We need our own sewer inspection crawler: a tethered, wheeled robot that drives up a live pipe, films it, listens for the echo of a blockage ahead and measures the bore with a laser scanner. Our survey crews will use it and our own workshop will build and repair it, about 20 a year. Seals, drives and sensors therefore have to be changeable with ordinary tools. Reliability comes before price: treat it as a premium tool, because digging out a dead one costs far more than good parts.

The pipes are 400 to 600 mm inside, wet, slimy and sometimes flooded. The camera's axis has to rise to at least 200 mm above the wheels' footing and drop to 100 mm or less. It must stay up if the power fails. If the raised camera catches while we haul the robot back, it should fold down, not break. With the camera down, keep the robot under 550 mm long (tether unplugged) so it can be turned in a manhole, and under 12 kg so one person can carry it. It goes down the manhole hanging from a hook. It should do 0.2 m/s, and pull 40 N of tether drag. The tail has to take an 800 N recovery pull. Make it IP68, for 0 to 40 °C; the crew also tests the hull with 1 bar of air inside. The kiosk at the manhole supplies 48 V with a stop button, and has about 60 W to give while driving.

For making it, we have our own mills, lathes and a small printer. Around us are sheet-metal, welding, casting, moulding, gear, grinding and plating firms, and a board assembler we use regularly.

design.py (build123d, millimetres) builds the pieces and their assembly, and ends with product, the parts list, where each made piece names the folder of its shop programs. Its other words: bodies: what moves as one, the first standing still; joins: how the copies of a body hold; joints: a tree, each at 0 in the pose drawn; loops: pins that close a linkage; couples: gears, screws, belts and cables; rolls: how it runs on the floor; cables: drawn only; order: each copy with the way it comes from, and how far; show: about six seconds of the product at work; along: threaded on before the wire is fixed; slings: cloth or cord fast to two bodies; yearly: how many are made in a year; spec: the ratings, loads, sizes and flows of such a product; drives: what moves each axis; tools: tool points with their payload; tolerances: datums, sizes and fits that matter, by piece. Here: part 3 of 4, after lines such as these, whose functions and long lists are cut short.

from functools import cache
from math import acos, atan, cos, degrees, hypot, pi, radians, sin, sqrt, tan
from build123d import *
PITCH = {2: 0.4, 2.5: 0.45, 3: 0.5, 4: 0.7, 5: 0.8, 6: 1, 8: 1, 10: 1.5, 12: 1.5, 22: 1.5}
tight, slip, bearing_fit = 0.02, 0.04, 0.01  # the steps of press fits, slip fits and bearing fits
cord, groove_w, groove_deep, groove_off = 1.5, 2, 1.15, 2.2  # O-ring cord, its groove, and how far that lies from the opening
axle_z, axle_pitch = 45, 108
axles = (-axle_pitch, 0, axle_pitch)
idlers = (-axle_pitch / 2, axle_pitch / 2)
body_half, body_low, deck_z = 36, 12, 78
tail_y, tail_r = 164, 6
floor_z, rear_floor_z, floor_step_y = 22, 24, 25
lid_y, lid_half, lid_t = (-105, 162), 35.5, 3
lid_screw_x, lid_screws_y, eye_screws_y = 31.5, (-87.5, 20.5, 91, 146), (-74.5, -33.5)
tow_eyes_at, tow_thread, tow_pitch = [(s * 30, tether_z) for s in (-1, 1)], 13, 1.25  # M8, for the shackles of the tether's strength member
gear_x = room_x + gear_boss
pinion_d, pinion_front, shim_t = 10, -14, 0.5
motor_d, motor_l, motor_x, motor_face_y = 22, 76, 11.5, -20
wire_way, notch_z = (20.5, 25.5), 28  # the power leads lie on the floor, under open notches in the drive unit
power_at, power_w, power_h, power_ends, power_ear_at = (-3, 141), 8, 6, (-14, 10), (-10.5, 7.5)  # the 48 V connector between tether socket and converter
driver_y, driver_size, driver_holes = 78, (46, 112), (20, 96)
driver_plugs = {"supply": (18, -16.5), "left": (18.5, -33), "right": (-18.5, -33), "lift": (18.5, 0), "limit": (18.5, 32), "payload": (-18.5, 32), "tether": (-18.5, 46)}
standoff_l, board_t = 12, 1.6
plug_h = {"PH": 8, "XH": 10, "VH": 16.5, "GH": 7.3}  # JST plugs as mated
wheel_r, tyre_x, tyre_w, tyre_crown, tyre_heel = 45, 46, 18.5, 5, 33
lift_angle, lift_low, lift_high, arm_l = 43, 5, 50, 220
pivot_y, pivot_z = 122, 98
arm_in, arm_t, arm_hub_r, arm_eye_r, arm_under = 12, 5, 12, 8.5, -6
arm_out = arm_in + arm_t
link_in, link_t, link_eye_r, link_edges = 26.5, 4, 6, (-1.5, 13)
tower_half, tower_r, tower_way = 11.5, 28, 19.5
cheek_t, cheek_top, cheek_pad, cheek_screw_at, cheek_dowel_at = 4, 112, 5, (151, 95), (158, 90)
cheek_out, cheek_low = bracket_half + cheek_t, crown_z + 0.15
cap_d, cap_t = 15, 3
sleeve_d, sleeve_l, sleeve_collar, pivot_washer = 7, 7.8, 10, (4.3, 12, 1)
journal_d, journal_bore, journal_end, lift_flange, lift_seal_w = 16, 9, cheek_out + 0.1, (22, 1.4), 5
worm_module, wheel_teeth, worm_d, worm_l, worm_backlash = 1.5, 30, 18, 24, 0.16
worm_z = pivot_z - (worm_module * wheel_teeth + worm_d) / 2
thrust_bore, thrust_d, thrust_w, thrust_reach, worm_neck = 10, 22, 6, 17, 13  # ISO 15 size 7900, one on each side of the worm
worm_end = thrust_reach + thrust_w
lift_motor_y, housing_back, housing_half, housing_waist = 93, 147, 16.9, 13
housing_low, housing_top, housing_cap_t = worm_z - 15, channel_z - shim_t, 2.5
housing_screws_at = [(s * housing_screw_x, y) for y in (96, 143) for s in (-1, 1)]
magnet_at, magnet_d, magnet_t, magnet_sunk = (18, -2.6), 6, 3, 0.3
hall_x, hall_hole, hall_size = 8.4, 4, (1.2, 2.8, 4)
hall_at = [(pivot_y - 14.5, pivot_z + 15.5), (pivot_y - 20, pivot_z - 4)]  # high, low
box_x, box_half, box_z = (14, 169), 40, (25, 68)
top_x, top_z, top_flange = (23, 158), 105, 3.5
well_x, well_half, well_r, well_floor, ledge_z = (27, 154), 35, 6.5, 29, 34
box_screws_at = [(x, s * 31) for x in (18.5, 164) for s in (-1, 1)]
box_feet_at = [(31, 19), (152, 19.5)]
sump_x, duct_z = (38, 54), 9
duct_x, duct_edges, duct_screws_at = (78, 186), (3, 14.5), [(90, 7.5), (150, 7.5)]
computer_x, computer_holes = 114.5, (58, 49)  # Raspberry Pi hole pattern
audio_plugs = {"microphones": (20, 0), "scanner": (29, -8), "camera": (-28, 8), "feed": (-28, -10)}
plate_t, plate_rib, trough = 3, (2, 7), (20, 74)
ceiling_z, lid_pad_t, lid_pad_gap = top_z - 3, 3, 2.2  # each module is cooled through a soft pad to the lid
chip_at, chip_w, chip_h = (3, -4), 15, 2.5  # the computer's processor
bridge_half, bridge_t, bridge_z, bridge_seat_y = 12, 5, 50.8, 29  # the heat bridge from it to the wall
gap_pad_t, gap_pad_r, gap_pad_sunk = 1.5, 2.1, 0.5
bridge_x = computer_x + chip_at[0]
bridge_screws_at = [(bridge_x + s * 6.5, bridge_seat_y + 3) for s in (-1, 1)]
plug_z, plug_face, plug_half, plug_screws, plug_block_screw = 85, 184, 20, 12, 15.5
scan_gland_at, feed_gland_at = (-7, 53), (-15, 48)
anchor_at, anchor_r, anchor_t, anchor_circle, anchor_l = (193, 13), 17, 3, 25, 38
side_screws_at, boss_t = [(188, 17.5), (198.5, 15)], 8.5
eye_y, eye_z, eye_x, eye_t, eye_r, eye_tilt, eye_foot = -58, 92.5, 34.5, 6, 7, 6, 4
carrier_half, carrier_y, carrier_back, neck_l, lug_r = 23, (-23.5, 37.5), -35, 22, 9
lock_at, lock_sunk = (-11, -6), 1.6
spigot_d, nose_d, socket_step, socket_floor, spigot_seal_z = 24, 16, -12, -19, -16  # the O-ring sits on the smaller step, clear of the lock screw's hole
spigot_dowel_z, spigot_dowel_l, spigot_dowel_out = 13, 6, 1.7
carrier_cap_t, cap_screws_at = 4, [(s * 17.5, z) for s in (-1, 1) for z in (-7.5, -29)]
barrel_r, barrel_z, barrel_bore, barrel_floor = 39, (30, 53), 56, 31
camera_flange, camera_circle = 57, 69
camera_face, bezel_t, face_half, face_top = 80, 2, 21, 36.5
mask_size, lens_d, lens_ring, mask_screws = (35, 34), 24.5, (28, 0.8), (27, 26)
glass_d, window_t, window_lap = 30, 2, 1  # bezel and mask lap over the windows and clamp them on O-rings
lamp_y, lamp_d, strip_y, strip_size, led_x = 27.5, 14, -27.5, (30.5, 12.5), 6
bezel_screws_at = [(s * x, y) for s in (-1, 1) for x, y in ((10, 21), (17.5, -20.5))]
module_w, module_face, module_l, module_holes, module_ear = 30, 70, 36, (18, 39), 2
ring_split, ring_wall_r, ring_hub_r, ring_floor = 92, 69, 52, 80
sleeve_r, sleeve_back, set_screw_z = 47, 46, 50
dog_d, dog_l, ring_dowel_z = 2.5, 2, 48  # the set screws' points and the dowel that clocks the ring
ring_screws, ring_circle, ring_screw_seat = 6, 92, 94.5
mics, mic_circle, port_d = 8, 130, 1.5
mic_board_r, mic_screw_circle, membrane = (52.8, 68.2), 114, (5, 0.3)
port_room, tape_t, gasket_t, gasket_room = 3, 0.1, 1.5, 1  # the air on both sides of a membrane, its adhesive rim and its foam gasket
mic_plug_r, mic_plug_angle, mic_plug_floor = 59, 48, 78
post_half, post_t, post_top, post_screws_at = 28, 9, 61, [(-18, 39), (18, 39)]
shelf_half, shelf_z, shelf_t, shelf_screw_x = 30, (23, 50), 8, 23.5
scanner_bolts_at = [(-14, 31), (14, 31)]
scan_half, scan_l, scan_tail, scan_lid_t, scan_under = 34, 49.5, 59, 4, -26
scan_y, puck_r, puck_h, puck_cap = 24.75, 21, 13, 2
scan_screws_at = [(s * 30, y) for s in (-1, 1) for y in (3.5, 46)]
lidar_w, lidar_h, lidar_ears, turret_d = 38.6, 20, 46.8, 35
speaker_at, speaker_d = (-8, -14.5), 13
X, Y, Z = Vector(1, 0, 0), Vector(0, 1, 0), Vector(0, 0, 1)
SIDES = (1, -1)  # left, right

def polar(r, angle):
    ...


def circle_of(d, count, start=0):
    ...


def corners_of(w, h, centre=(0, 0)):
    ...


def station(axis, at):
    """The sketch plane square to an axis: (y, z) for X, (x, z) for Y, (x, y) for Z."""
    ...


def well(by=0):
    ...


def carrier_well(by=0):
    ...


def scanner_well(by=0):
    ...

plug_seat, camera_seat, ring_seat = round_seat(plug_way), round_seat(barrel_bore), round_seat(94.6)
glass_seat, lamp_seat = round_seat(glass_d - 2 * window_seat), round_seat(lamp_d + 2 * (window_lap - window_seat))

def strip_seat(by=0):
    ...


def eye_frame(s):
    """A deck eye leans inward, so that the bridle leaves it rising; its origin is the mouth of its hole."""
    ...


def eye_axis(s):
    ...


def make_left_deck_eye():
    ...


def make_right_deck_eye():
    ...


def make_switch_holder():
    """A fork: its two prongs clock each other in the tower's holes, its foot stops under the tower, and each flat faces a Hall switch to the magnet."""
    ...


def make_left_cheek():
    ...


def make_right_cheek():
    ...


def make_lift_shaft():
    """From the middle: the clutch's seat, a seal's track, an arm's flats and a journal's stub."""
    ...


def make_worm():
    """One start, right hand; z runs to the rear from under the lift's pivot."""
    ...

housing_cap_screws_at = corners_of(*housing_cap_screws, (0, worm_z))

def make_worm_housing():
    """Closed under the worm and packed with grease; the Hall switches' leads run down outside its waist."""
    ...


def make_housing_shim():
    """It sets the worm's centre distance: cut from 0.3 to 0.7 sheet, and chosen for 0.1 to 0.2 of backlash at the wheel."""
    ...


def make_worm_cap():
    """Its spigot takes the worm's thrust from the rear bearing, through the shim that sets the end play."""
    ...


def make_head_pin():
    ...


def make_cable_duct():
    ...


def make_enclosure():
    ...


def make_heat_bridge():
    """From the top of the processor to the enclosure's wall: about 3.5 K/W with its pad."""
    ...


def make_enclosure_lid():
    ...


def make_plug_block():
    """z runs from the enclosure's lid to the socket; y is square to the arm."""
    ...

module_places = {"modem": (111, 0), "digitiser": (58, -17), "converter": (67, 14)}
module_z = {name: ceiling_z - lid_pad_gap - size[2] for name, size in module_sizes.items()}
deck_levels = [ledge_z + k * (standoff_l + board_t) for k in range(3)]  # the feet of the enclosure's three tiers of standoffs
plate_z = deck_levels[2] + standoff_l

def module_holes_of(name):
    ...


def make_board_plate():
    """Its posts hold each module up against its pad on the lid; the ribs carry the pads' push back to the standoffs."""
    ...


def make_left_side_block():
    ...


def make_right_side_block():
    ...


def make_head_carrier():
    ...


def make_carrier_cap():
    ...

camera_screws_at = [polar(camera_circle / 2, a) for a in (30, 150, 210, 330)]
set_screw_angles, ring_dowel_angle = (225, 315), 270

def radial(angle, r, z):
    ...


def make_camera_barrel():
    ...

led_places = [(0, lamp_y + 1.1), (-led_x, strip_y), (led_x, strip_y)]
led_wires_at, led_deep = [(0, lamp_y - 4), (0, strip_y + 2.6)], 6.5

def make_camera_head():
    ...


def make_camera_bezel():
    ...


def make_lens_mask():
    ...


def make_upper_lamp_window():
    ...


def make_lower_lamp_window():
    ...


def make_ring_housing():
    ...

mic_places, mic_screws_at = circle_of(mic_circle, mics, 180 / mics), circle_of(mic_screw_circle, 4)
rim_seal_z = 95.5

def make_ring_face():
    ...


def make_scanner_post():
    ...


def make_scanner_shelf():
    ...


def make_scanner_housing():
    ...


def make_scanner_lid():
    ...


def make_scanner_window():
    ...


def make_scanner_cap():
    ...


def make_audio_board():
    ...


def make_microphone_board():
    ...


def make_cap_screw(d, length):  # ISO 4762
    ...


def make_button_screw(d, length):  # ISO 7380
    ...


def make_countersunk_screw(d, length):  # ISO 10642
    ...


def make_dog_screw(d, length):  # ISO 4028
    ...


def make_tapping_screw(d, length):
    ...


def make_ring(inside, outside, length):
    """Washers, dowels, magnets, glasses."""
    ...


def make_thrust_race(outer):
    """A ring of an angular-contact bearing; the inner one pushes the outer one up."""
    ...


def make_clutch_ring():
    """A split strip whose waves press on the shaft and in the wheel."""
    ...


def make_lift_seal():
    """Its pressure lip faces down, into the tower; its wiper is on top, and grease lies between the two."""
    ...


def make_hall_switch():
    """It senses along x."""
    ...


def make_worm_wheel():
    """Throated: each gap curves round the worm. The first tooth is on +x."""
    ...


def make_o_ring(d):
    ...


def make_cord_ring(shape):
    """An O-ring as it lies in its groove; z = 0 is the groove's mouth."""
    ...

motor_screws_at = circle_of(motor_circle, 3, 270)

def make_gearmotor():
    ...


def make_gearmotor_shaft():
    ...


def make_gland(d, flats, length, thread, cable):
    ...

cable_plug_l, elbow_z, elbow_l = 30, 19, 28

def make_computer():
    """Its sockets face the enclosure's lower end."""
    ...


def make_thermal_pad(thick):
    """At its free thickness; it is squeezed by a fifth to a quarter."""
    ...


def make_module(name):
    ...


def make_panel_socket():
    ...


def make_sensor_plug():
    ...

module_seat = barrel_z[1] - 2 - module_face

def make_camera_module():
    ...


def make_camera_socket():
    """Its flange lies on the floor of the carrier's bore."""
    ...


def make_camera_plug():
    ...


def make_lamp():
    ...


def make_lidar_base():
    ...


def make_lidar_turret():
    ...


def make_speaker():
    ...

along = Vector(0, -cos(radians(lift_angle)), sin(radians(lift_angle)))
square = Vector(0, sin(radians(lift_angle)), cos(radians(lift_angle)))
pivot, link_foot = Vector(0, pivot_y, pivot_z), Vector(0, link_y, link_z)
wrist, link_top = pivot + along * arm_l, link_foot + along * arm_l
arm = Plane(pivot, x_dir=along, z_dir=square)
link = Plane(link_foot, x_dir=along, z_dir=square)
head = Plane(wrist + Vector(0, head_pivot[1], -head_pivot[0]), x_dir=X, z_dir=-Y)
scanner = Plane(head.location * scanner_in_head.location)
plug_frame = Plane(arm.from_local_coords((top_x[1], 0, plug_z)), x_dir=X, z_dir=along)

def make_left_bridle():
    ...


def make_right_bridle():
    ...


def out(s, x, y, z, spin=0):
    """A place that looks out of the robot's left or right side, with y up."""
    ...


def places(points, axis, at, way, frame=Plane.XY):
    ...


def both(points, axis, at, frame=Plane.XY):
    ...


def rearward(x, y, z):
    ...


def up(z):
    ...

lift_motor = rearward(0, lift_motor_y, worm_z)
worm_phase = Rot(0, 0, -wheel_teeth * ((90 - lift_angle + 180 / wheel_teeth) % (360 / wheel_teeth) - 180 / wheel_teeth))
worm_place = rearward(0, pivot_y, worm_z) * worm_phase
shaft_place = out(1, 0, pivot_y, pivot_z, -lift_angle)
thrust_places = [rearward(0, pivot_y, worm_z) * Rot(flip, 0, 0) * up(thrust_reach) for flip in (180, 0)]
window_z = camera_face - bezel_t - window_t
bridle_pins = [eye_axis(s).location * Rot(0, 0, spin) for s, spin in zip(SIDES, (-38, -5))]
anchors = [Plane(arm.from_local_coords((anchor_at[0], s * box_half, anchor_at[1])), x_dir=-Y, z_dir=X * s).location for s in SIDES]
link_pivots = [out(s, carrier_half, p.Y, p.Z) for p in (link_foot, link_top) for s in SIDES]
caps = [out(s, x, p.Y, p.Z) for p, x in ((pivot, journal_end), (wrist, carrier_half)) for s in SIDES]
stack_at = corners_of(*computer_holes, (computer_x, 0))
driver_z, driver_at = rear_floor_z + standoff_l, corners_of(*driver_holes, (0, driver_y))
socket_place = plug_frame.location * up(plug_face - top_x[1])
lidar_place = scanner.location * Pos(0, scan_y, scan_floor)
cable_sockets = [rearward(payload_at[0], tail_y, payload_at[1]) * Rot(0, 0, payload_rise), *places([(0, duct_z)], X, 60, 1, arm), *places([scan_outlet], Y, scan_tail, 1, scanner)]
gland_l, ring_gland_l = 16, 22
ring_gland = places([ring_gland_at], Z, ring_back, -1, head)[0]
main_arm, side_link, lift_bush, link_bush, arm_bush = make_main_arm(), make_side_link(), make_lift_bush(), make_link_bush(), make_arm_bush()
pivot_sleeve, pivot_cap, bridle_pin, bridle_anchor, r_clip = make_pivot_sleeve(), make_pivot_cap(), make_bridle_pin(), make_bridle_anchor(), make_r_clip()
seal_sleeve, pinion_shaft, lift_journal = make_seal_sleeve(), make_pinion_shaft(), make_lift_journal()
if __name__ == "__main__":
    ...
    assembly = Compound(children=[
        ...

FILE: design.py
        up(housing_top) * make_housing_shim(),  # Housing shim-1
        Location() * make_worm_housing(),  # Worm housing-1
        *[at * make_cap_screw(3, 40) for at in places(housing_screws_at, Z, housing_low, -1)],  # Worm housing screw
        rearward(0, pivot_y + worm_end, worm_z) * make_ring(16, thrust_d - 0.1, shim_t),  # Worm shim-1
        rearward(0, housing_back, worm_z) * make_worm_cap(),  # Worm cap-1
        *[at * make_button_screw(3, 8) for at in places(housing_cap_screws_at, Y, housing_back + housing_cap_t, 1)],  # Worm cap screw
        lift_motor * make_gearmotor(),  # Lift gearmotor-1
        lift_motor * worm_phase * make_gearmotor_shaft(),  # Lift gearmotor shaft-1
        worm_place * make_worm(),  # Worm-1
        *[at * make_thrust_race(False) for at in thrust_places],  # Thrust bearing inner ring
        *[at * make_thrust_race(True) for at in thrust_places],  # Thrust bearing outer ring
        shaft_place * make_worm_wheel(),  # Worm wheel-1
        shaft_place * make_lift_shaft(),  # Lift shaft-1
        shaft_place * make_clutch_ring(),  # Slip clutch ring-1
        *[out(s, tower_half - lift_seal_w, pivot_y, pivot_z) * make_lift_seal() for s in SIDES],  # Lift seal
        *[out(s, arm_out, pivot_y, pivot_z) * lift_journal for s in SIDES],  # Lift journal
        *[out(s, arm_out, pivot_y, pivot_z) * make_ring(journal_d, lift_flange[0], shim_t) for s in SIDES],  # Lift shim
        *[out(s, cheek_out, pivot_y, pivot_z) * Rot(180, 0, 0) * lift_bush for s in SIDES],  # Lift bush
        Location() * make_switch_holder(),  # Switch holder-1
        *[Pos(hall_x + 0.1, y, z) * make_hall_switch() for y, z in hall_at],  # Hall limit switch
        places([magnet_at], Y, arm_in + magnet_sunk, 1, arm)[0] * make_ring(0, magnet_d, magnet_t),  # Limit magnet-1
        Location() * make_left_cheek(),  # Left cheek-1
        Location() * make_right_cheek(),  # Right cheek-1
        *[at * make_cap_screw(4, 12) for at in both([cheek_screw_at], X, cheek_out + cheek_pad - 4.5)],  # Cheek screw
        # Linkage
        *[arm.location * station(Y, y).location * main_arm for y in (arm_out, -arm_in)],  # Main arm
        *[link.location * station(Y, y).location * side_link for y in (link_in + link_t, -link_in)],  # Side link
        *[at * up(link_in - carrier_half + link_t) * Rot(180, 0, 0) * link_bush for at in link_pivots],  # Link bush
        *[at * pivot_sleeve for at in link_pivots],  # Pivot sleeve
        *[at * up(sleeve_l) * make_ring(*pivot_washer) for at in link_pivots],  # Pivot washer
        *[at * up(sleeve_l + pivot_washer[2]) * make_cap_screw(4, 25) for at in link_pivots[:2]],  # Lower pivot screw
        *[at * up(sleeve_l + pivot_washer[2]) * make_cap_screw(4, 25) for at in link_pivots[2:]],  # Upper pivot screw
        *[out(s, arm_in, wrist.Y, wrist.Z) * arm_bush for s in SIDES],  # Arm bush
        out(1, 0, wrist.Y, wrist.Z) * make_head_pin(),  # Head pin-1
        *[at * pivot_cap for at in caps],  # Pivot cap
        *[at * up(cap_t) * make_countersunk_screw(4, 10) for at in caps],  # Pivot cap screw
        arm.location * make_cable_duct(),  # Cable duct-1
        *[at * make_button_screw(3, 10) for at in both(duct_screws_at, Y, arm_out, arm)],  # Duct screw
        # Enclosure
        arm.location * make_enclosure(),  # Enclosure-1
        *[at * make_button_screw(4, 12) for at in both(box_feet_at, Y, arm_out, arm)],  # Enclosure foot screw
        arm.location * up(box_z[1]) * make_cord_ring(well),  # Enclosure O-ring-1
        arm.location * make_enclosure_lid(),  # Enclosure lid-1
        *[at * make_countersunk_screw(3, 10) for at in places(box_screws_at, Z, box_z[1] + top_flange, 1, arm)],  # Enclosure lid screw
        arm.location * Pos(bridge_x, chip_at[1], deck_levels[1] + chip_h) * make_thermal_pad(gap_pad_t),  # Thermal pad-1
        arm.location * make_heat_bridge(),  # Heat bridge-1
        *[at * make_cap_screw(3, 12) for at in places(bridge_screws_at, Z, bridge_z + bridge_t, 1, arm)],  # Heat bridge screw
        arm.location * Pos(computer_x, 0, deck_levels[1] - board_t) * make_computer(),  # Computer-1
        arm.location * Pos(computer_x, 0, deck_levels[2] - board_t) * make_audio_board(),  # Audio board-1
        arm.location * up(plate_z) * make_board_plate(),  # Board plate-1
        *[at * make_cap_screw(2.5, 8) for at in places(stack_at, Z, plate_z + plate_t, 1, arm)],  # Board plate screw
        arm.location * Pos(*module_places["modem"], module_z["modem"]) * make_module("modem"),  # Tether modem-1
        arm.location * Pos(*module_places["digitiser"], module_z["digitiser"]) * make_module("digitiser"),  # Video digitiser-1
        arm.location * Pos(*module_places["converter"], module_z["converter"]) * make_module("converter"),  # Logic converter-1
        *[at * make_tapping_screw(2.2, 6.5) for name in module_places for at in places(module_holes_of(name), Z, module_z[name] + board_t, 1, arm)],  # Module screw
        *[at * make_thermal_pad(lid_pad_t) for at in places(module_places.values(), Z, ceiling_z - lid_pad_gap, 1, arm)],  # Module thermal pad
        plug_frame.location * make_plug_block(),  # Plug block-1
        plug_frame.location * Rot(180, 0, 0) * make_cord_ring(plug_seat),  # Plug block O-ring-1
        *[at * make_cap_screw(3, 25) for at in places([(s * plug_block_screw, 0) for s in SIDES], Z, plug_face - top_x[1] - 6.5, 1, plug_frame)],  # Plug block screw
        socket_place * make_panel_socket(),  # Sensor socket-1
        *[socket_place * Pos(*p, 4) * make_button_screw(3, 10) for p in corners_of(2 * plug_screws, 2 * plug_screws)],  # Sensor socket screw
        socket_place * make_sensor_plug(),  # Sensor plug-1
        # Bridle
        arm.location * make_left_side_block(),  # Left side block-1
        arm.location * make_right_side_block(),  # Right side block-1
        *[at * make_cap_screw(4, 20) for at in both(side_screws_at, Y, box_half - 7.5, arm)],  # Side block screw
        *[at * bridle_anchor for at in anchors],  # Bridle anchor
        *[at * Pos(*p, anchor_t) * make_cap_screw(3, 8) for at in anchors for p in circle_of(anchor_circle, 3)],  # Anchor screw
        Location() * make_left_bridle(),  # Left bridle-1
        Location() * make_right_bridle(),  # Right bridle-1
        eye_frame(1).location * make_left_deck_eye(),  # Left deck eye-1
        eye_frame(-1).location * make_right_deck_eye(),  # Right deck eye-1
        *[at * make_countersunk_screw(3, 12) for at in places([(s * lid_screw_x, y) for s in SIDES for y in eye_screws_y], Z, deck_z + lid_t + eye_foot, 1)],  # Deck eye screw
        *[at * bridle_pin for at in bridle_pins],  # Bridle pin
        *[at * up(-1) * Rot(flip, 0, 0) * r_clip for at, flip in zip(bridle_pins, (0, 180))],  # R-clip
        # Carrier and camera
        head.location * make_head_carrier(),  # Head carrier-1
        head.location * Pos(0, carrier_y[1], 0) * make_carrier_cap(),  # Carrier cap-1
        head.location * Plane((0, carrier_y[1], 0), x_dir=-X, z_dir=Y).location * make_cord_ring(carrier_well),  # Carrier O-ring-1
        *[at * make_countersunk_screw(3, 10) for at in places(cap_screws_at, Y, carrier_y[1] + carrier_cap_t, 1, head)],  # Carrier cap screw

        places([lock_at], X, carrier_half - lock_sunk, 1, head)[0] * make_button_screw(5, 40),  # Camera lock screw-1
        head.location * make_camera_barrel(),  # Camera barrel-1
        head.location * up(spigot_seal_z) * make_o_ring(nose_d - slip - 2 * groove_deep + cord),  # Spigot O-ring-1
        head.location * radial(ring_dowel_angle, (spigot_d - slip) / 2 + spigot_dowel_out - spigot_dowel_l, spigot_dowel_z).location * make_ring(0, 3, spigot_dowel_l),  # Spigot dowel-1
        head.location * make_camera_socket(),  # Camera socket-1
        head.location * make_camera_plug(),  # Camera plug-1
        head.location * up(barrel_z[1]) * make_cord_ring(camera_seat),  # Camera O-ring-1
        head.location * make_camera_head(),  # Camera head-1
        *[at * make_cap_screw(3, 10) for at in places(camera_screws_at, Z, camera_flange, 1, head)],  # Camera screw
        head.location * up(module_face) * make_camera_module(),  # Camera module-1
        *[at * make_cap_screw(2, 8) for at in places(corners_of(*module_holes), Z, module_face + module_seat - module_ear, -1, head)],  # Camera module screw
        head.location * up(window_z) * make_cord_ring(glass_seat),  # Camera window O-ring-1
        head.location * Pos(0, lamp_y, window_z) * make_cord_ring(lamp_seat),  # Upper window O-ring-1
        head.location * Pos(0, strip_y, window_z) * make_cord_ring(strip_seat),  # Lower window O-ring-1
        head.location * up(window_z) * make_ring(0, glass_d, window_t),  # Camera window-1
        *[at * make_lamp() for at in places(led_places, Z, camera_face - bezel_t - led_deep, 1, head)],  # Lamp
        head.location * up(camera_face - bezel_t) * make_camera_bezel(),  # Camera bezel-1
        head.location * up(camera_face - bezel_t) * make_lens_mask(),  # Lens mask-1
        *[at * make_countersunk_screw(2, 6) for at in places(corners_of(*mask_screws), Z, camera_face, 1, head)],  # Lens mask screw
        head.location * Pos(0, lamp_y, window_z) * make_upper_lamp_window(),  # Upper lamp window-1
        head.location * Pos(0, strip_y, window_z) * make_lower_lamp_window(),  # Lower lamp window-1
        *[at * make_cap_screw(2.5, 8) for at in places(bezel_screws_at, Z, camera_face, 1, head)],  # Bezel screw
        # Microphone ring
        head.location * make_ring_housing(),  # Ring housing-1
        head.location * make_ring_face(),  # Ring face-1
        head.location * up(ring_split) * make_cord_ring(ring_seat),  # Inner ring O-ring-1
        head.location * up(rim_seal_z) * make_o_ring(2 * (ring_wall_r - 0.05 - groove_deep) + cord),  # Outer ring O-ring-1
        *[at * make_cap_screw(3, 8) for at in places(circle_of(ring_circle, ring_screws, 90), Z, ring_screw_seat, 1, head)],  # Ring screw
        *[head.location * radial(a, barrel_r - 0.05 - dog_l + 0.2 + 10, set_screw_z).location * make_dog_screw(4, 10) for a in set_screw_angles],  # Ring set screw
        head.location * up(ring_split) * Rot(180, 0, 0) * make_microphone_board(),  # Microphone board-1
        *[at * make_ring(0, membrane[0], membrane[1] - tape_t) for at in places(mic_places, Z, ring_split + gasket_room, 1, head)],  # Microphone membrane
        *[at * make_ring(port_room, membrane[0], tape_t) for at in places(mic_places, Z, ring_split + gasket_room + membrane[1], -1, head)],  # Membrane rim
        *[at * make_ring(port_room, membrane[0], gasket_t) for at in places(mic_places, Z, ring_split + gasket_room, -1, head)],  # Microphone gasket
        ring_gland * make_gland(12, 15, ring_gland_l, 6, 7),  # Ring gland-1
        # Scanner
        head.location * make_scanner_post(),  # Scanner post-1
        *[at * make_cap_screw(3, 16) for at in places(post_screws_at, Z, sleeve_back - post_t, -1, head)],  # Post screw
        head.location * make_scanner_shelf(),  # Scanner shelf-1
        *[at * make_cap_screw(4, 16) for at in places([(s * shelf_screw_x, sleeve_back - post_t / 2) for s in SIDES], Y, post_top + shelf_t, 1, head) + places(scanner_bolts_at, Y, post_top, -1, head)],  # Shelf screw
        scanner.location * make_scanner_housing(),  # Scanner housing-1
        scanner.location * up(-scan_lid_t) * make_cord_ring(scanner_well),  # Scanner O-ring-1
        scanner.location * make_scanner_lid(),  # Scanner lid-1
        *[at * make_cap_screw(3, 8) for at in places(scan_screws_at, Z, -2, 1, scanner)],  # Scanner lid screw
        scanner.location * Pos(0, scan_y) * make_scanner_window(),  # Scanner window-1
        scanner.location * Pos(0, scan_y, puck_h - puck_cap) * make_scanner_cap(),  # Scanner cap-1
        lidar_place * make_lidar_base(),  # Lidar base-1
        lidar_place * make_lidar_turret(),  # Lidar turret-1
        *[lidar_place * Pos(s * lidar_ears / 2, 0, 3) * make_cap_screw(2.5, 6) for s in SIDES],  # Lidar screw
        places([speaker_at], Y, 3, -1, scanner)[0] * make_speaker(),  # Speaker-1
    ])


# ---------------------------------------------------------------- The product
ALUMINIUM, STAINLESS, ACETAL, ALLOY = "aluminium 6061-T6", "stainless steel 316", "acetal (POM)", "alloy steel 42CrMo4"
BRIGHT, WARM, DARK, BLACK, STEEL = "aluminium", "#b3ab9b anodised", "dark grey anodised", "black anodised", "stainless steel"
MADE = {
    "Body": (ALUMINIUM, WARM), "Left side cover": (ALUMINIUM, DARK), "Right side cover": (ALUMINIUM, DARK), "Deck lid": (ALUMINIUM, BLACK),
    "Nose plate": ("acrylic", "black plastic"), "Motor mount": (ALUMINIUM, BRIGHT), "Stub axle": (STAINLESS, STEEL), "Drive axle": (STAINLESS, STEEL),
    "Axle gear": (ALLOY, "blackened steel"), "Idler gear": (ALLOY, "blackened steel"), "Idler pin": (STAINLESS, STEEL),
    "Grit shield": (ACETAL, "black plastic"), "Hub": (STAINLESS, STEEL), "Tyre": ("rubber NR", "black rubber"), "Wheel lock": (STAINLESS, STEEL),
    "Pivot bracket": (ALUMINIUM, BRIGHT), "Left cheek": (ALUMINIUM, BRIGHT), "Right cheek": (ALUMINIUM, BRIGHT), "Worm housing": (ALUMINIUM, BRIGHT),
    "Worm cap": (ALUMINIUM, BRIGHT), "Worm": (ALLOY, "steel"), "Pinion shaft": (ALLOY, "blackened steel"), "Lift shaft": (STAINLESS, STEEL),
    "Lift bush": (ACETAL, "black plastic"), "Main arm": (STAINLESS, STEEL), "Side link": (STAINLESS, STEEL), "Link bush": (ACETAL, "black plastic"),
    "Arm bush": (ACETAL, "black plastic"), "Pivot sleeve": (STAINLESS, STEEL), "Head pin": (STAINLESS, STEEL), "Pivot cap": (STAINLESS, STEEL),
    "Cable duct": (ACETAL, "black plastic"), "Enclosure": (ALUMINIUM, BRIGHT), "Enclosure lid": (ALUMINIUM, BRIGHT), "Plug block": (ALUMINIUM, BRIGHT),
    "Board plate": ("PA12", "white plastic"), "Left side block": (ALUMINIUM, BRIGHT), "Right side block": (ALUMINIUM, BRIGHT), "Bridle anchor": (STAINLESS, STEEL),
    "Left deck eye": (STAINLESS, STEEL), "Right deck eye": (STAINLESS, STEEL), "Bridle pin": (STAINLESS, STEEL),
    "Head carrier": (ALUMINIUM, BLACK), "Carrier cap": (ALUMINIUM, BLACK), "Camera barrel": (ALUMINIUM, BRIGHT), "Camera head": (ALUMINIUM, BRIGHT),
    "Camera bezel": (STAINLESS, STEEL), "Lens mask": (ALUMINIUM, BLACK), "Upper lamp window": ("acrylic", "clear"), "Lower lamp window": ("acrylic", "clear"),
    "Ring housing": (ALUMINIUM, BRIGHT), "Ring face": (ALUMINIUM, BRIGHT), "Scanner post": (ALUMINIUM, BRIGHT), "Scanner shelf": (ALUMINIUM, BRIGHT),
    "Scanner housing": (ALUMINIUM, BRIGHT), "Scanner lid": (ALUMINIUM, BRIGHT), "Scanner window": ("acrylic", "clear"), "Scanner cap": (ALUMINIUM, BRIGHT),
    "Seal sleeve": ("stainless steel 420", STEEL), "Pinion plate": (ALUMINIUM, BRIGHT), "Heat bridge": (ALUMINIUM, BRIGHT),
    "Driver board": ("FR4", "green plastic"), "Audio board": ("FR4", "green plastic"), "Microphone board": ("FR4", "green plastic"),
    "Lift journal": (STAINLESS, STEEL), "Housing shim": ("stainless steel 304", STEEL), "Switch holder": ("PA12", "white plastic"),
}
# Screws in metal go in with medium thread lock, all but the vent screw and those at acrylic or PC, which it would crack.
# It fills and seals the hull's bare threads, so that no sewage stands between the stainless screws and the aluminium.
SCREWS = {
    "Vent screw": "ISO7380 M4x6", "Cover screw": "ISO10642 M3x10", "Deck screw": "ISO10642 M3x8", "Tether socket screw": "ISO4762 M3x8", "Converter screw": "ISO4762 M3x6",
    "Board screw": "ISO4762 M2.5x6", "Motor mount screw": "ISO4762 M4x16", "Motor screw": "ISO4762 M2.5x8", "Wheel screw with thread lock": "ISO7380 M5x12", "Dowel": "ISO2338 3x8",
    "Pinion plate screw": "ISO4762 M3x12", "Worm housing screw": "ISO4762 M3x40", "Worm cap screw": "ISO7380 M3x8", "Cheek screw": "ISO4762 M4x12",
    "Housing dowel": "ISO2338 3x12", "Spigot dowel": "ISO2338 3x6", "Power socket screw": "ISO4762 M3x6",
    "Lower pivot screw": "ISO4762 M4x25", "Upper pivot screw": "ISO4762 M4x25", "Pivot cap screw": "ISO10642 M4x10", "Duct screw": "ISO7380 M3x10",
    "Enclosure foot screw": "ISO7380 M4x12", "Enclosure lid screw": "ISO10642 M3x10", "Board plate screw": "ISO4762 M2.5x8", "Module screw": "TAPPING 2.2x6.5",
    "Plug block screw": "ISO4762 M3x25", "Sensor socket screw": "ISO7380 M3x10", "Side block screw": "ISO4762 M4x20", "Anchor screw": "ISO4762 M3x8",
    "Deck eye screw": "ISO10642 M3x12", "Carrier cap screw": "ISO10642 M3x10", "Camera lock screw": "ISO7380 M5x40", "Camera screw": "ISO4762 M3x10",
    "Camera module screw": "ISO4762 M2x8", "Bezel screw": "ISO4762 M2.5x8", "Ring screw": "ISO4762 M3x8", "Lens mask screw": "ISO10642 M2x6", "Post screw": "ISO4762 M3x16",
    "Shelf screw": "ISO4762 M4x16", "Scanner lid screw": "ISO4762 M3x8", "Lidar screw": "ISO4762 M2.5x6", "Heat bridge screw": "ISO4762 M3x12",
}
BLACK_SCREWS = ("Bezel screw", "Ring screw", "Lens mask screw")
O_RINGS = {
    "Side cover O-ring": 215, "Deck O-ring": 192, "Bracket O-ring": 63, "Enclosure O-ring": 124, "Plug block O-ring": 18, "Carrier O-ring": 20,
    "Spigot O-ring": 13.5, "Camera O-ring": 59, "Inner ring O-ring": 97, "Outer ring O-ring": 135, "Scanner O-ring": 58,
    "Axle O-ring": 7.5, "Camera window O-ring": 27, "Upper window O-ring": 13, "Lower window O-ring": 23,
}


def thread(d, start, end, male=False, at=(0, 0)):
    return {"male": male, "d": d, "pitch": PITCH[d], "from": [*at, start], "to": [*at, end]}


def unit(name, finish, material, grams, **more):
    return {"bought": name, "finish": finish, "material": material, "grams": grams, **more}


GEARMOTOR = "geared DC motor 22 mm 24 V 20 W, 186:1, 2 N m, with encoder, suppressed"
THRUST_BEARING = "angular-contact ball bearing 7900, 10 x 22 x 6"
VENT = "PTFE acoustic vent membrane 5 mm with an acrylic adhesive rim"
POWER_CONNECTOR = "keyed 2-pole power connector pair 60 V 15 A, its socket with a fixing ear"
LIDAR = "360 degree lidar scanner 5 V 1 W with its motor and encoder"
motor_threads = [thread(2.5, 0, -6.5, at=p) for p in motor_screws_at]
rope = unit("lowering bridle: 3 mm 7x19 stainless wire rope with 11.5 mm beads", "chrome", "wire rope", 115)
BOUGHT = {
    **{name: {"bought": size, "finish": "blackened steel" if name in BLACK_SCREWS else STEEL, "material": STAINLESS} for name, size in SCREWS.items()},
    **{name: {"bought": f"O-ring NBR {d} x {cord}", "finish": "black rubber", "material": "rubber NBR"} for name, d in O_RINGS.items()},
    "Bearing inner ring": {"bought": "BEARING 6800"}, "Bearing outer ring": {"bought": "BEARING 6800"},
    "Pinion bearing inner ring": {"bought": "BEARING 696"}, "Pinion bearing outer ring": {"bought": "BEARING 696"},
    "Thrust bearing inner ring": unit(THRUST_BEARING, "steel", "bearing steel 100Cr6", 3), "Thrust bearing outer ring": unit(THRUST_BEARING, "steel", "bearing steel 100Cr6", 6),
    "Pinion shim": unit("shim washer 6 x 9 x 0.5, chosen from 0.3 to 0.7 for the mitre gears' backlash", "steel", "spring steel", 0.1),
    "Mitre shim": unit("shim washer DIN 988 8 x 14 x 0.5, chosen from 0.3 to 0.7 for the mitre gears' marking", "steel", "spring steel", 0.4),
    "Axle shim": unit("shim washer 15 x 19 x 0.15, chosen for 0.05 of end play", "steel", "spring steel", 0.1),
    "Lift shim": unit("shim washer DIN 988 16 x 22 x 0.5, stainless, chosen to centre the worm wheel", STEEL, STAINLESS, 0.7),
    "Worm shim": unit("shim washer DIN 988 16 x 22 x 0.5, chosen for 0.02 of end play", "steel", "spring steel", 0.7),
    "Limit magnet": {"bought": "MAGNET 6x3"},
    "Mount dowel": unit("pull dowel DIN 7979 4 m6 x 16", "steel", "bearing steel 100Cr6", 1.4),
    "Pivot washer": unit("large washer ISO 7093 M4, 4.3 x 12 x 1", STEEL, STAINLESS, 0.8),
    "Lift seal": unit("rotary pressure lip seal NBR 14 x 22 x 5 with a wiper lip, 5 bar, stainless spring", "black rubber", "rubber NBR", 2.2),
    "Shaft seal": unit("rotary pressure lip seal NBR 14 x 22 x 4, 5 bar, stainless spring", "black rubber", "rubber NBR", 1.8),
    "Vent seal": unit("bonded sealing washer M4, stainless with an NBR lip", STEEL, STAINLESS, 0.2),
    "Thermal pad": unit("soft thermal gap pad 1.5 mm, 6 W/mK, die-cut", "grey rubber", "silicone", 1),
    "Module thermal pad": unit("ultra-soft thermal gap pad 3 mm, 5 W/mK, adhesive on one face, die-cut", "grey rubber", "silicone", 2),
    "Axle key": unit("parallel key DIN 6885 A 3 x 3 x 6", "steel", "steel C45", 0.4),
    "Worm wheel": unit("throated worm wheel, bronze CuSn12, module 1.5, 30 teeth, for an 18 mm one-start worm, 19 mm bore", "bronze", "phosphor bronze", 118),
    "Slip clutch ring": unit("split tolerance ring 19 x 9, torque limiter, slips at 20 N m", STEEL, "stainless spring steel 301", 1.5, flexible=True),
    "Ring set screw": unit("dog-point set screw ISO 4028 M4 x 10", STEEL, STAINLESS, 0.7, threads=[thread(4, 0, dog_l - 10, True)]),
    "Tow eye": unit("eye bolt M8 x 13, 1.4 kN, shimmed to stand upright", STEEL, STAINLESS, 48, threads=[{**thread(8, 0, -tow_thread, True), "pitch": tow_pitch}]),
    "Mitre gear": unit("mitre bevel gear, module 1, 20 teeth, hardened, 8 mm double-D bore", "blackened steel", "case-hardening steel 16MnCr5", 8),
    "Drive gearmotor": unit(GEARMOTOR, "steel", "steel", 150, threads=motor_threads), "Drive gearmotor shaft": unit(GEARMOTOR, "steel", "steel", 8),
    "Lift gearmotor": unit(GEARMOTOR, "steel", "steel", 150, threads=motor_threads), "Lift gearmotor shaft": unit(GEARMOTOR, "steel", "steel", 8),
    "Hall limit switch": unit("unipolar Hall switch 3.3 V, 18 mT, flat 2.8 x 4 x 1.2 with leads", "black plastic", "PBT-GF30", 0.03),
    "Tether socket": unit("sealed 6-pole tether connector socket 60 V 5 A with its panel seal, bayonet-coupled, IP68", STEEL, STAINLESS, 75),
    "Cable socket": unit("sealed 8-pole M8 panel socket 1.5 A with leads and its panel seal, IP68", "nickel", "brass C360", 8, threads=[thread(10, 0, -5, True), thread(8, 3.5, 11, True)]),
    "Cable plug": unit("moulded 8-pole M8 screw-coupled plug, IP68", "black plastic", "TPU", 6, threads=[thread(8, 3.5, 11)]),
    "Payload plug": unit("moulded 8-pole M8 screw-coupled plug, angled, IP68", "black plastic", "TPU", 8, threads=[thread(8, 3.5, 11)]),
    "Camera socket": unit("keyed 7-pole blind-mate socket insert with a flange, a flat and leads", "black plastic", "PBT-GF30", 1),
    "Camera plug": unit("keyed 7-pole blind-mate plug insert with a flat and leads", "black plastic", "PBT-GF30", 1),
    "Fill valve": unit("air fill valve M10 with seal and cap", STEEL, STAINLESS, 12, threads=[thread(10, 0, -8, True)]),
    "Cable gland": unit("cable gland M10 IP68, 4 to 5 mm", "nickel", "brass C360", 10, threads=[thread(10, 0, -5, True)]),
    "Ring gland": unit("cable gland M12 IP68, 7 mm", "nickel", "brass C360", 18, threads=[thread(12, 0, -6, True)]),
    "Power socket": unit(POWER_CONNECTOR, "yellow plastic", "PA6", 1.5), "Power plug": unit(POWER_CONNECTOR, "yellow plastic", "PA6", 1.5),
    "Standoff": unit("male-female standoff M2.5 x 12", "brass", "brass C360", 1.5, threads=[thread(2.5, 0, -5, True), thread(2.5, standoff_l, standoff_l - 7)]),
    "Power converter": unit("DC-DC converter 48 V to 24 V 100 W, 90 % efficient, fused, flange mount", "black plastic", ALUMINIUM, 45),
    "Computer": unit("single-board computer 85 x 56, 5 V 6 W", "green plastic", "FR4", 46),
    "Tether modem": unit("two-wire Ethernet modem module 5 V 2 W", "green plastic", "FR4", 14),
    "Video digitiser": unit("USB video digitiser module 5 V 1 W", "blue plastic", "FR4", 8),
    "Logic converter": unit("DC-DC converter module 24 V to 5 V 25 W", "black plastic", "FR4", 12),
    "Sensor socket": unit("sealed 10-pole flange connector socket with its panel seal, IP68", "black plastic", "PA6-GF30", 18, threads=[thread(22, 5, 16, True)]),
    "Sensor plug": unit("sealed 10-pole screw-coupled connector plug with boot, IP68", "black plastic", "PA6-GF30", 35, threads=[thread(22, 4.5, 16)]),
    "Left bridle": rope, "Right bridle": rope,
    "R-clip": unit("R-clip 1.5 mm for a 6 mm pin", STEEL, "stainless spring steel 301", 1, flexible=True),
    "Camera module": unit("colour camera module 5 V 1.5 W with lens", "black plastic", "PC", 45),
    "Camera window": unit("toughened glass window 30 x 2, ground and polished to within 0.05", "clear", "glass", 3.5),
    "Lamp": unit("white LED 1 W on an 8 mm metal board", "#b9d27a plastic", ALUMINIUM, 0.5),
    "Microphone membrane": unit(VENT, "white plastic", "PTFE", 0.01), "Membrane rim": unit(VENT, "black plastic", "acrylic", 0.002),
    "Microphone gasket": unit("closed-cell foam gasket ring 3 x 5 x 1.5", "black rubber", "foam", 0.01),
    "Lidar base": unit(LIDAR, "black plastic", "PC", 32), "Lidar turret": unit(LIDAR, "#55565a plastic", "PC", 12),
    "Speaker": unit("waterproof miniature speaker 13 mm, 8 ohm 1 W", "black plastic", "PC", 2),
}
pieces = {**{name: {"folder": name.lower().replace(" ", "_"), "material": material, "finish": finish} for name, (material, finish) in MADE.items()}, **BOUGHT}


def n(name, *numbers):
    """Copies by number; the first if none is given."""
    return [f"{name}-{k}" for k in numbers or [1]]


def some(name, count, first=1):
    return n(name, *range(first, first + count))


def ones(*names):
    return [f"{name}-1" for name in names]


# Wheels 1 to 3 are on the left and 4 to 6 on the right, each from the front
WHEELS = [f"{side} {place} wheel" for side in ("left", "right") for place in ("front", "middle", "rear")]
IDLERS = [f"{side} {place} idler" for side in ("left", "right") for place in ("front", "rear")]
AXLES = ["Stub axle-1", "Drive axle-1", "Stub axle-2", "Stub axle-3", "Drive axle-2", "Stub axle-4"]
MOTORS, LINKS = ("left motor", "right motor"), ("left link", "right link")
bodies = {
    "chassis": ["Body-1"],
    **{name: [axle_copy, *n("Bearing inner ring", k, k + 6), *[f"{part}-{k}" for part in ("Axle key", "Axle gear", "Axle O-ring", "Seal sleeve", "Grit shield", "Hub", "Tyre", "Wheel lock", "Wheel screw with thread lock")]]
       + {2: ["Mitre gear-3", "Mitre shim-1"], 5: ["Mitre gear-4", "Mitre shim-2"]}.get(k, []) for k, (name, axle_copy) in enumerate(zip(WHEELS, AXLES), 1)},
    **{name: n("Idler gear", k) + n("Bearing outer ring", k + 12) for k, name in enumerate(IDLERS, 1)},
    **{name: [f"{part}-{k}" for part in ("Drive gearmotor shaft", "Pinion shaft", "Mitre gear", "Pinion shim", "Pinion bearing inner ring")] for k, name in enumerate(MOTORS, 1)},
    "worm": ones("Lift gearmotor shaft", "Worm") + some("Thrust bearing inner ring", 2),
    "arm": ones("Worm wheel", "Lift shaft", "Slip clutch ring", "Cable duct", "Enclosure", "Enclosure O-ring", "Enclosure lid", "Thermal pad", "Heat bridge", "Computer", "Audio board", "Board plate", "Tether modem",
                "Video digitiser", "Logic converter", "Plug block", "Plug block O-ring", "Sensor socket", "Sensor plug", "Left side block", "Right side block", "Limit magnet")
    + [c for name in ("Lift journal", "Lift shim", "Main arm", "Arm bush", "Pivot cap", "Pivot cap screw", "Plug block screw", "Heat bridge screw", "Bridle anchor", "Cable gland") for c in some(name, 2)]
    + [c for name in ("Duct screw", "Enclosure foot screw", "Enclosure lid screw", "Board plate screw", "Sensor socket screw", "Side block screw") for c in some(name, 4)]
    + some("Module screw", 6) + some("Module thermal pad", 3) + some("Anchor screw", 6) + some("Standoff", 12, 5) + n("Cable socket", 2) + n("Cable plug", 1),
    **{name: n("Side link", k) + n("Link bush", k, k + 2) for k, name in enumerate(LINKS, 1)},
    "head": ones("Head carrier", "Head pin", "Carrier cap", "Carrier O-ring", "Camera lock screw", "Camera barrel", "Spigot O-ring", "Camera O-ring", "Camera head", "Camera module", "Camera window",
                 "Spigot dowel", "Camera socket", "Camera plug", "Camera window O-ring", "Upper window O-ring", "Lower window O-ring",
                 "Camera bezel", "Lens mask", "Upper lamp window", "Lower lamp window", "Ring housing", "Ring face", "Inner ring O-ring", "Outer ring O-ring", "Microphone board", "Ring gland",
                 "Scanner post", "Scanner shelf", "Scanner housing", "Scanner O-ring", "Scanner lid", "Scanner window", "Scanner cap", "Lidar base", "Speaker")
    + [c for name in ("Pivot cap", "Pivot cap screw", "Pivot sleeve", "Pivot washer") for c in n(name, 3, 4)]
    + [c for name in ("Upper pivot screw", "Ring set screw", "Post screw", "Lidar screw") for c in some(name, 2)]
    + [c for name in ("Carrier cap screw", "Camera screw", "Camera module screw", "Bezel screw", "Lens mask screw", "Shelf screw", "Scanner lid screw") for c in some(name, 4)]
    + some("Lamp", 3) + some("Ring screw", ring_screws) + some("Microphone membrane", mics) + some("Membrane rim", mics) + some("Microphone gasket", mics) + some("Board screw", 4, 5)
    + n("Cable gland", 3) + n("Cable socket", 3) + n("Cable plug", 2) + n("Dowel", 5),
    "scanner": ["Lidar turret-1"],
}


def hinge(name, on, at, axis, moves=None, **more):
    return {"name": name, "type": "hinge", "on": on, "moves": moves or name, "at": list(at), "axis": list(axis), **more}


lift_range = [lift_low - lift_angle, lift_high - lift_angle]
joints = [
    *[hinge(name, "chassis", (s * tyre_x, y, axle_z), X) for name, (s, y) in zip(WHEELS, [(s, y) for s in SIDES for y in axles])],
    *[hinge(name, "chassis", (s * gear_x, y, axle_z), X) for name, (s, y) in zip(IDLERS, [(s, y) for s in SIDES for y in idlers])],
    *[hinge(name, "chassis", (s * motor_x, motor_face_y, axle_z), Y) for name, s in zip(MOTORS, SIDES)],
    hinge("lift", "chassis", pivot, -X, "arm", range=lift_range),
    hinge("worm", "chassis", (0, pivot_y, worm_z), Y),
    hinge("head", "arm", wrist, X),
    *[hinge(name, "chassis", link_foot + X * s * (link_in + link_t / 2), -X) for name, s in zip(LINKS, SIDES)],
    hinge("scanner", "head", lidar_place.position, scanner.z_dir),
]
couples = [{"follows": "worm", "drive": "lift", "ratio": wheel_teeth, "between": ["Worm-1", "Worm wheel-1"]}]
for k, s in enumerate(SIDES):
    middle = WHEELS[3 * k + 1]
    couples.append({"follows": MOTORS[k], "drive": middle, "ratio": -s, "between": n("Mitre gear", k + 1, k + 3)})
    for j in range(2):
        idler, wheel = 2 * k + j, 3 * k + 2 * j
        couples.append({"follows": IDLERS[idler], "drive": middle, "ratio": -1, "between": n("Idler gear", idler + 1) + n("Axle gear", 3 * k + 2)})
        couples.append({"follows": WHEELS[wheel], "drive": IDLERS[idler], "ratio": -1, "between": n("Axle gear", wheel + 1) + n("Idler gear", idler + 1)})

cover_of = lambda k: "Left side cover-1" if k <= 3 else "Right side cover-1"
joins = [
    *[join for k, axle_copy in enumerate(AXLES, 1) for join in (
        [f"Shaft seal-{k}", cover_of(k), "press"], [f"Shaft seal-{k + 6}", cover_of(k), "press"], [f"Bearing inner ring-{k}", axle_copy, "press"], [f"Bearing inner ring-{k + 6}", axle_copy, "press"],
        [f"Axle gear-{k}", axle_copy, "press"], [f"Grit shield-{k}", f"Seal sleeve-{k}", "press"], [f"Tyre-{k}", f"Hub-{k}", "glue"])],
    *[join for k in range(1, 5) for join in (
        [f"Idler pin-{k}", "Body-1", "press"], [f"Bearing outer ring-{k + 12}", f"Idler gear-{k}", "press"],
        [f"Link bush-{k}", f"Side link-{2 - k % 2}", "press"])],
    # The flats carry the mitre gears' torque; retaining compound only takes up their play.
    *[join for k in (1, 2) for join in (
        [f"Mitre gear-{k}", f"Pinion shaft-{k}", "glue"], [f"Mitre gear-{k + 2}", f"Drive axle-{k}", "glue"], [f"Pinion bearing inner ring-{k}", f"Pinion shaft-{k}", "press"],
        [f"Thrust bearing inner ring-{k}", "Worm-1", "press"], [f"Lift seal-{k}", "Pivot bracket-1", "press"], [f"Dowel-{k}", "Pivot bracket-1", "press"], [f"Dowel-{k + 2}", "Motor mount-1", "press"],
        [f"Housing dowel-{k}", "Pivot bracket-1", "press"], [f"Mount dowel-{k}", "Body-1", "press"], [f"Lift bush-{k}", f"{('Left', 'Right')[k - 1]} cheek-1", "press"],
        [f"Hall limit switch-{k}", "Switch holder-1", "glue"], [f"Arm bush-{k}", f"Main arm-{k}", "press"], [f"R-clip-{k}", f"Bridle pin-{k}", "clamp"])],
    *[[f"{side} bridle-1", f"{end}-{k}", "crimp"] for k, side in enumerate(("Left", "Right"), 1) for end in ("Bridle pin", "Bridle anchor")],
    ["Slip clutch ring-1", "Lift shaft-1", "press"], ["Slip clutch ring-1", "Worm wheel-1", "press"], ["Dowel-5", "Camera barrel-1", "press"], ["Spigot dowel-1", "Camera barrel-1", "press"],
    *[[*ones(a, b), "glue"] for a, b in (("Nose plate", "Body"), ("Camera socket", "Head carrier"), ("Camera plug", "Camera barrel"), ("Scanner window", "Scanner lid"), ("Scanner cap", "Scanner window"),
                                         ("Speaker", "Scanner housing"), ("Switch holder", "Pivot bracket"), ("Limit magnet", "Main arm"))],
    *[[f"Module thermal pad-{k}", f"{name}-1", "glue"] for k, name in enumerate(("Tether modem", "Video digitiser", "Logic converter"), 1)],
    # Once chosen, each axle shim is stuck into its cover, so that it can't drop into the gears as the cover goes on.
    ["Axle shim-1", "Left side cover-1", "glue"], ["Axle shim-2", "Right side cover-1", "glue"],
    *[[lamp, "Camera head-1", "glue"] for lamp in some("Lamp", 3)],
    *[[rim, "Ring face-1", "glue"] for rim in some("Membrane rim", mics)],
]


def put(copies, way, travel=60):
    return {"put": copies, "from": list(way), "travel": travel}


def base(copies):
    return {"put": copies}


def group(name, *steps):
    return {"group": name, "steps": list(steps)}


def sides(name, each=1, first=1, travel=40):
    """The left copies from the left, then the right ones from the right."""
    return [put(some(name, each, first + k * each), X * s, travel) for k, s in enumerate(SIDES)]


def bearing(k, way, name="Bearing"):
    return put(n(f"{name} outer ring", k) + n(f"{name} inner ring", k), way, 30)


def gear_side(k, s):
    """One side of the drive: pins, axles with their bearings, idlers and the cover."""
    way, wheels, idle, side = X * s, range(3 * k + 1, 3 * k + 4), (2 * k + 1, 2 * k + 2), ("Left", "Right")[k]
    return [
        put(n("Idler pin", *idle), way, 30),
        *[step for w in wheels for step in (
            group(f"axle {w}", base([AXLES[w - 1]]), put(n("Axle key", w), Z, 10), put(n("Axle gear", w), -way, 30), bearing(w, -way), bearing(w + 6, way), put(n("Axle O-ring", w), way, 25)),
            put([f"@axle {w}"], way))],
        *[step for i in idle for step in (group(f"idler {i}", base(n("Idler gear", i)), bearing(i + 12, way)), put([f"@idler {i}"], way, 30))],
        put(n("Side cover O-ring", k + 1), way, 50),
        group(f"{side} cover", base(ones(f"{side} side cover")), put(n("Axle shim", k + 1), -way, 15), put(n("Shaft seal", *wheels), way, 20), put(n("Shaft seal", *[w + 6 for w in wheels]), way, 20)),
        put([f"@{side} cover"], way), put(some("Cover screw", 12, 12 * k + 1), way, 20), put(n("Seal sleeve", *wheels), way, 30),
        *[{"put": copies, "path": [list(-way * 8), [0, 0, 80]]} for copies in (n("Mitre shim", k + 1), n("Mitre gear", k + 3))],
    ]


def lift_side(k, s):
    """An arm, its journal and the cheek that it runs in: they are on before the worm's mesh is shimmed."""
    way, side = X * s, ("Left", "Right")[k - 1]
    return [
        group(f"arm {k}", base(n("Main arm", k)), put(n("Arm bush", k), way, 15), *[put(ones("Limit magnet"), -way, 10)] * (s > 0)), put([f"@arm {k}"], way, 40),
        *[put(n(name, k), way, 20) for name in ("Lift journal", "Lift shim", "Pivot cap", "Pivot cap screw")],
        group(f"cheek {k}", base(ones(f"{side} cheek")), put(n("Lift bush", k), -way, 10)), put([f"@cheek {k}"], way, 30), put(n("Pivot sleeve", k), way, 20), put(n("Cheek screw", k), way, 30),
    ]


def bridle_side(k, s):
    side = ("Left", "Right")[k]
    return [
        group(f"{side} bridle", base(n("Bridle anchor", k + 1)), put(ones(f"{side} bridle"), X * s, 30), put(n("Bridle pin", k + 1), -eye_axis(s).z_dir, 20)),
        put([f"@{side} bridle"], eye_axis(s).z_dir, 40), put(some("Anchor screw", 3, 3 * k + 1), X * s, 15), put(n("R-clip", k + 1), -Plane(bridle_pins[k]).x_dir, 20),
    ]


ahead, tilt = -Y, scanner.z_dir
order = [
    base(["Body-1"]), put(ones("Nose plate", "Vent seal"), ahead, 50), put(ones("Vent screw"), ahead, 50),
    *gear_side(0, 1), *gear_side(1, -1),
    # The converter's two leads are laid along the floor, and the drive unit is lowered over them.
    put(ones("Power converter"), Z, 80), put(some("Converter screw", 2), Z, 80),
    group("drive motors", base(ones("Motor mount")), *[put(n("Drive gearmotor", k) + n("Drive gearmotor shaft", k), ahead, 20) for k in (1, 2)],
          put(some("Motor screw", 6), Y, 20), put(n("Dowel", 3, 4), Y, 15),
          *[step for k in (1, 2) for step in (
              group(f"pinion {k}", base(n("Pinion shaft", k)), put(n("Mitre gear", k), Y, 20), put(n("Pinion shim", k), Y, 15), bearing(k, Y, "Pinion bearing")), put([f"@pinion {k}"], Y, 20))],
          put(ones("Pinion plate"), Y, 45), put(some("Pinion plate screw", 2), Y, 20)),
    {"put": ["@drive motors"], "path": [[0, 3.4, 0], [0, 0, 80]]}, put(some("Mount dowel", 2), Z, 80), put(some("Motor mount screw", 2), Z, 80),
    put(some("Standoff", 4), Z, 80), put(ones("Driver board"), Z, 80), put(some("Board screw", 4), Z, 80),
    # The tow eyes need the tether socket's room to turn in, so they go in first.
    put(some("Tow eye", 2), Y, 40), put(ones("Tether socket", "Fill valve", "Cable socket"), Y, 30), put(some("Tether socket screw", 4), Y, 30),
    put(ones("Power socket", "Power plug"), Z, 80), put(ones("Power socket screw"), Z, 80), put(ones("Deck O-ring"), Z, 20),
    group("deck",
          group("tower", base(ones("Pivot bracket")), put(ones("Worm wheel"), -Z),
                group("lift shaft", base(ones("Lift shaft")), put(ones("Slip clutch ring"), X, 30)), put(["@lift shaft"], X), *sides("Lift seal", travel=25),
                group("limit switches", base(ones("Switch holder")), put(some("Hall limit switch", 2), X, 10)), put(["@limit switches"], -Z, 40), put(some("Housing dowel", 2), -Z, 20), *sides("Dowel", travel=15),
                *[step for k, s in enumerate(SIDES, 1) for step in lift_side(k, s)]),
          base(["@tower"]), put(ones("Bracket O-ring"), -Z, 20), put(ones("Deck lid"), -Z, 30),
          group("worm drive", base(ones("Worm housing")), put(ones("Lift gearmotor", "Lift gearmotor shaft"), ahead, 20), put(some("Motor screw", 3, 7), Y, 70),
                group("worm", base(ones("Worm")), bearing(1, ahead, "Thrust bearing"), bearing(2, Y, "Thrust bearing")), put(["@worm"], Y),
                put(ones("Worm shim"), Y, 10), put(ones("Worm cap"), Y, 10), put(some("Worm cap screw", 4), Y, 15)),
          put(ones("Housing shim"), -Z, 20), put(["@worm drive"], -Z, 40), put(some("Worm housing screw", 4), -Z, 50)),
    put(["@deck"], Z), put(some("Deck screw", 8), Z, 20), put(ones("Left deck eye", "Right deck eye"), Z, 30), put(some("Deck eye screw", 4), Z, 20),
    put(ones("Cable duct"), square), *sides("Duct screw", 2),
    # The lid comes with its socket, whose lead is plugged into the audio board before the lid is screwed down.
    group("enclosure", base(ones("Enclosure")), put(n("Cable gland", 1), -along, 15), put(n("Cable gland", 2) + n("Cable socket", 2), along, 15),
          put(some("Standoff", 4, 5), square), put(ones("Computer"), square), put(ones("Thermal pad"), square), put(ones("Heat bridge"), square), put(some("Heat bridge screw", 2), square),
          put(some("Standoff", 4, 9), square), put(ones("Audio board"), square), put(some("Standoff", 4, 13), square),
          put(ones("Board plate"), square), put(some("Board plate screw", 4), square), put(ones("Tether modem", "Video digitiser", "Logic converter"), square), put(some("Module screw", 6), square),
          put(some("Module thermal pad", 3), square),
          group("enclosure lid", base(ones("Enclosure lid")), group("plug block", base(ones("Plug block")), put(ones("Plug block O-ring"), -along, 10)), put(["@plug block"], along, 30),
                put(some("Plug block screw", 2), along, 40), put(ones("Sensor socket"), along, 30), put(some("Sensor socket screw", 4), along, 30)),
          put(ones("Enclosure O-ring"), square), put(["@enclosure lid"], square), put(some("Enclosure lid screw", 4), square)),
    put(["@enclosure"], square), *sides("Enclosure foot screw", 2), put(ones("Payload plug"), Y, 20), {"put": n("Cable plug", 1), "path": [list(along * 8), list(-square * 30)]},
    put(ones("Left side block"), X, 30), put(ones("Right side block"), -X, 30), *sides("Side block screw", 2),
    group("carrier", base(ones("Head carrier")), put(ones("Camera socket"), ahead), put(n("Cable gland", 3), Y, 20), put(ones("Carrier O-ring"), Z, 10), put(ones("Carrier cap"), Z, 10), put(some("Carrier cap screw", 4), Z, 20)),
    put(["@carrier"], ahead), put(ones("Head pin"), X), *sides("Pivot cap", first=3), *sides("Pivot cap screw", first=3),
    *[step for k, s in enumerate(SIDES, 1) for step in (
        group(f"link {k}", base(n("Side link", k)), put(n("Link bush", k, k + 2), -X * s, 10)), put(n("Pivot sleeve", k + 2), X * s, 20),
        put([f"@link {k}"], X * s, 40), put(n("Pivot washer", k, k + 2), X * s, 15), put(n("Lower pivot screw", k) + n("Upper pivot screw", k), X * s, 30))],
    group("camera",
          group("camera head", base(ones("Camera head")), put(ones("Camera module"), Y), put(some("Camera module screw", 4), Y, 30),
                put(some("Lamp", 3) + ones("Camera window O-ring", "Upper window O-ring", "Lower window O-ring"), ahead, 20), put(ones("Camera window", "Upper lamp window", "Lower lamp window"), ahead, 10),
                put(ones("Camera bezel"), ahead, 10), put(ones("Lens mask"), ahead, 10), put(some("Bezel screw", 4) + some("Lens mask screw", 4), ahead, 15)),
          base(ones("Camera barrel")), put(n("Dowel", 5) + ones("Spigot dowel"), -Z, 10), put(ones("Spigot O-ring", "Camera plug"), Y, 20), put(ones("Camera O-ring"), ahead, 10), put(["@camera head"], ahead), put(some("Camera screw", 4), ahead, 40)),
    put(["@camera"], ahead), put(ones("Camera lock screw"), X),
    group("ring",
          group("ring face", base(ones("Ring face")), *[put(n("Microphone membrane", k + 1) + n("Membrane rim", k + 1), Y, 10) for k in range(mics)], put(some("Microphone gasket", mics), Y, 10),
                put(ones("Microphone board"), Y, 10), put(some("Board screw", 4, 5), Y, 15), put(ones("Outer ring O-ring"), ahead, 15)),
          group("scanner", base(ones("Scanner housing")), put(ones("Speaker"), -scanner.y_dir, 10), put(n("Cable socket", 3), scanner.y_dir, 15), put(ones("Lidar base", "Lidar turret"), tilt),
                put(some("Lidar screw", 2), tilt), put(ones("Scanner O-ring"), tilt, 30), put(ones("Scanner lid"), tilt, 30), put(some("Scanner lid screw", 4), tilt, 20),
                put(ones("Scanner window"), tilt, 20), put(ones("Scanner cap"), tilt, 10)),
          group("scanner stand", base(ones("Scanner post")), put(ones("Scanner shelf"), Z, 10), put(n("Shelf screw", 1, 2), Z, 25), put(["@scanner"], Z, 20), put(n("Shelf screw", 3, 4), -Z, 25)),
          base(ones("Ring housing")), put(ones("Ring gland"), Y, 15), put(ones("Inner ring O-ring"), ahead, 20), put(["@ring face"], ahead, 30), put(some("Ring screw", ring_screws), ahead, 20),
          put(["@scanner stand"], Y, 20), put(some("Post screw", 2), Y, 25)),
    put(["@ring"], ahead, 80), *[put(n("Ring set screw", k), head.from_local_coords((*polar(1, a), 0)) - head.origin, 15) for k, a in enumerate(set_screw_angles, 1)],
    put(ones("Sensor plug"), along, 30), put(n("Cable plug", 2), scanner.y_dir, 15),
    *bridle_side(0, 1), *bridle_side(1, -1),
    *sides("Grit shield", 3),
    *[step for k in range(1, 7) for way in [X if k <= 3 else -X] for step in (group(f"wheel {k}", base(n("Hub", k)), put(n("Tyre", k), way, 30)), put([f"@wheel {k}"], way, 40))],
    *sides("Wheel lock", 3), *sides("Wheel screw with thread lock", 3),
]


def via(body, frame, *stops):
    """Points of a cable on one body, each with the way it runs there, in that frame."""
    return [[body, list(frame.from_local_coords(tuple(p))), list((frame.from_local_coords(tuple(w)) - frame.origin).normalized())] for p, w in stops]


def cable(d, colour, *runs):
    return {"d": d, "finish": f"{colour} rubber", "through": [point for run in runs for point in run]}


on_chassis, on_arm = lambda *stops: via("chassis", Plane.XY, *stops), lambda *stops: via("arm", arm, *stops)
on_head, on_scanner = lambda *stops: via("head", head, *stops), lambda *stops: via("head", scanner, *stops)
driver_plug = {name: ((u, driver_y + v, driver_z + board_t + plug_h["VH" if name == "supply" else "PH"]), -Z) for name, (u, v) in driver_plugs.items()}
audio_plug = {name: ((computer_x + u, v, deck_levels[2] + plug_h[{"feed": "XH", "microphones": "GH"}.get(name, "PH")]), -Z) for name, (u, v) in audio_plugs.items()}
under = lambda name, u, v: ((module_places[name][0] + u, module_places[name][1] + v, module_z[name]), Z)  # the leads meet the modules from below
(wire_x, wire_z), motor_lead_y = wire_way, motor_face_y - motor_l + 3.5
socket_back, usb_x = tail_y - 14, computer_x - 54.5
power_y, power_z = power_at[1], rear_floor_z + power_h / 2
payload_elbow = Plane(cable_sockets[0] * up(elbow_z))
feed_in, sump_in = ((well_x[0], *feed_gland_at), X), ((55, 0, duct_z), -X)
on_ring = lambda angle, z, dz=0: ((*polar(mic_plug_r + 1, angle), z), (*polar(1, angle + 90), dz))

# Rails
#   48 V, 1.1 A running at the current limit, 1.25 A with 7 W lost in the tether, and 2.3 A until the limit acts: from the kiosk by the tether, to the tether socket, and by the power plug to the power converter. The kiosk's stop button cuts it, and with it every drive.
#   24 V, 4 A: power converter, fused, to the driver board, and from there through a 1.25 A resettable fuse and the payload cable (0.8 A, two cores a pole) to the logic converter.
#   5 V, 4 A: logic converter, to the computer, the modem and the audio board; from there, each through a current limiter, to camera (0.5 A), lamps (1.1 A) and lidar (0.5 A).
#   3.3 V: a regulator on the driver board (controller, encoders, limit switches), and one on the audio board (tilt sensor, and microphones behind a 0.1 A resettable fuse).
# Loads
#   Left, right and lift motor, 0.9 A rated, limited to 1.35 A at the wheels and 0.95 A at the lift: a DRV8871 bridge each on the driver board; one six-core lead each, with the encoder's pair.
#   Two Hall limit switches: two inputs of the driver board, by their leads and one plug. The worm holds the lift, so there is no brake.
#   Pressure sensor: on the driver board. A fall of the body's 1 bar is the leak warning.
#   Current sensor: on the driver board's 24 V supply, payload included. At 2.0 A the controller slows the wheels, which keeps the kiosk within 60 W.
#   Driver board to audio board: RS-485, biased on the driver board, in the payload cable, beside the tether's data pair, which goes on to the modem.
#   Camera and lamps: camera cable to the audio board, whose transistor switches the lamps; the video goes on to the digitiser.
#   Lidar and speaker: scanner cable to the audio board. Eight microphones: the orange cable, as four I2S pairs, to the audio board.
# Each outside cable has a gland at one end and a plug at the other; its contacts are clicked into their board plug once it is through the gland.
cables = [
    # In the hold
    cable(2, "red", on_chassis(((3, socket_back, 41), -Y), ((10, 142.5, 41), (1, -0.3, -0.1)), ((16.5, power_y, 34), -Z), ((10, power_y, power_z), -X), ((power_at[0] + power_ends[1], power_y, power_z), -X))),
    cable(2, "red", on_chassis(((power_at[0] + power_ends[0], power_y, power_z), -X), ((-23.3, 134.5, power_z), -Y), ((-wire_x, 105, wire_z), -Y), ((-wire_x, motor_face_y, wire_z), -Y), ((-12.7, -42, wire_z + 2), (1, -0.5, 0)))),
    cable(2, "red", on_chassis(((12.7, -42, wire_z + 2), (1, 0.5, 0)), ((wire_x, motor_face_y, wire_z), Y), ((wire_x, 18, wire_z), Y), ((24, 32, 34), (0, 1, 1.5)), ((23.5, 40, 54), (0, 1, 2)), ((20, 54, 63), Y), driver_plug["supply"])),
    cable(1.5, "blue", on_chassis(((0, socket_back, 44), -Y), ((-8, 140, 44), (-1, -1, 0.3)), ((-18.5, 130, 51), -Y), driver_plug["tether"])),
    *[cable(2.5, "black", on_chassis(((s * motor_x, motor_lead_y, axle_z + 10), Z), ((s * 14, motor_lead_y + 10, 64), Y), ((s * 18.5, 10, 62), Y), ((s * 18.5, 34, 60), (0, 1, -0.4)), driver_plug[side]))
      for s, side in zip(SIDES, ("left", "right"))],
    # The leads from the deck are long enough to be plugged in with the deck standing on edge beside the body
    cable(2.5, "black", on_chassis(((0, lift_motor_y - motor_l, worm_z), -Y), ((0, -30, worm_z + 2), -Y), ((8, -44, 70), X), ((16, -30, 72), Y), ((17, 60, 72), Y), ((18.5, 78, 56), -Z), driver_plug["lift"])),
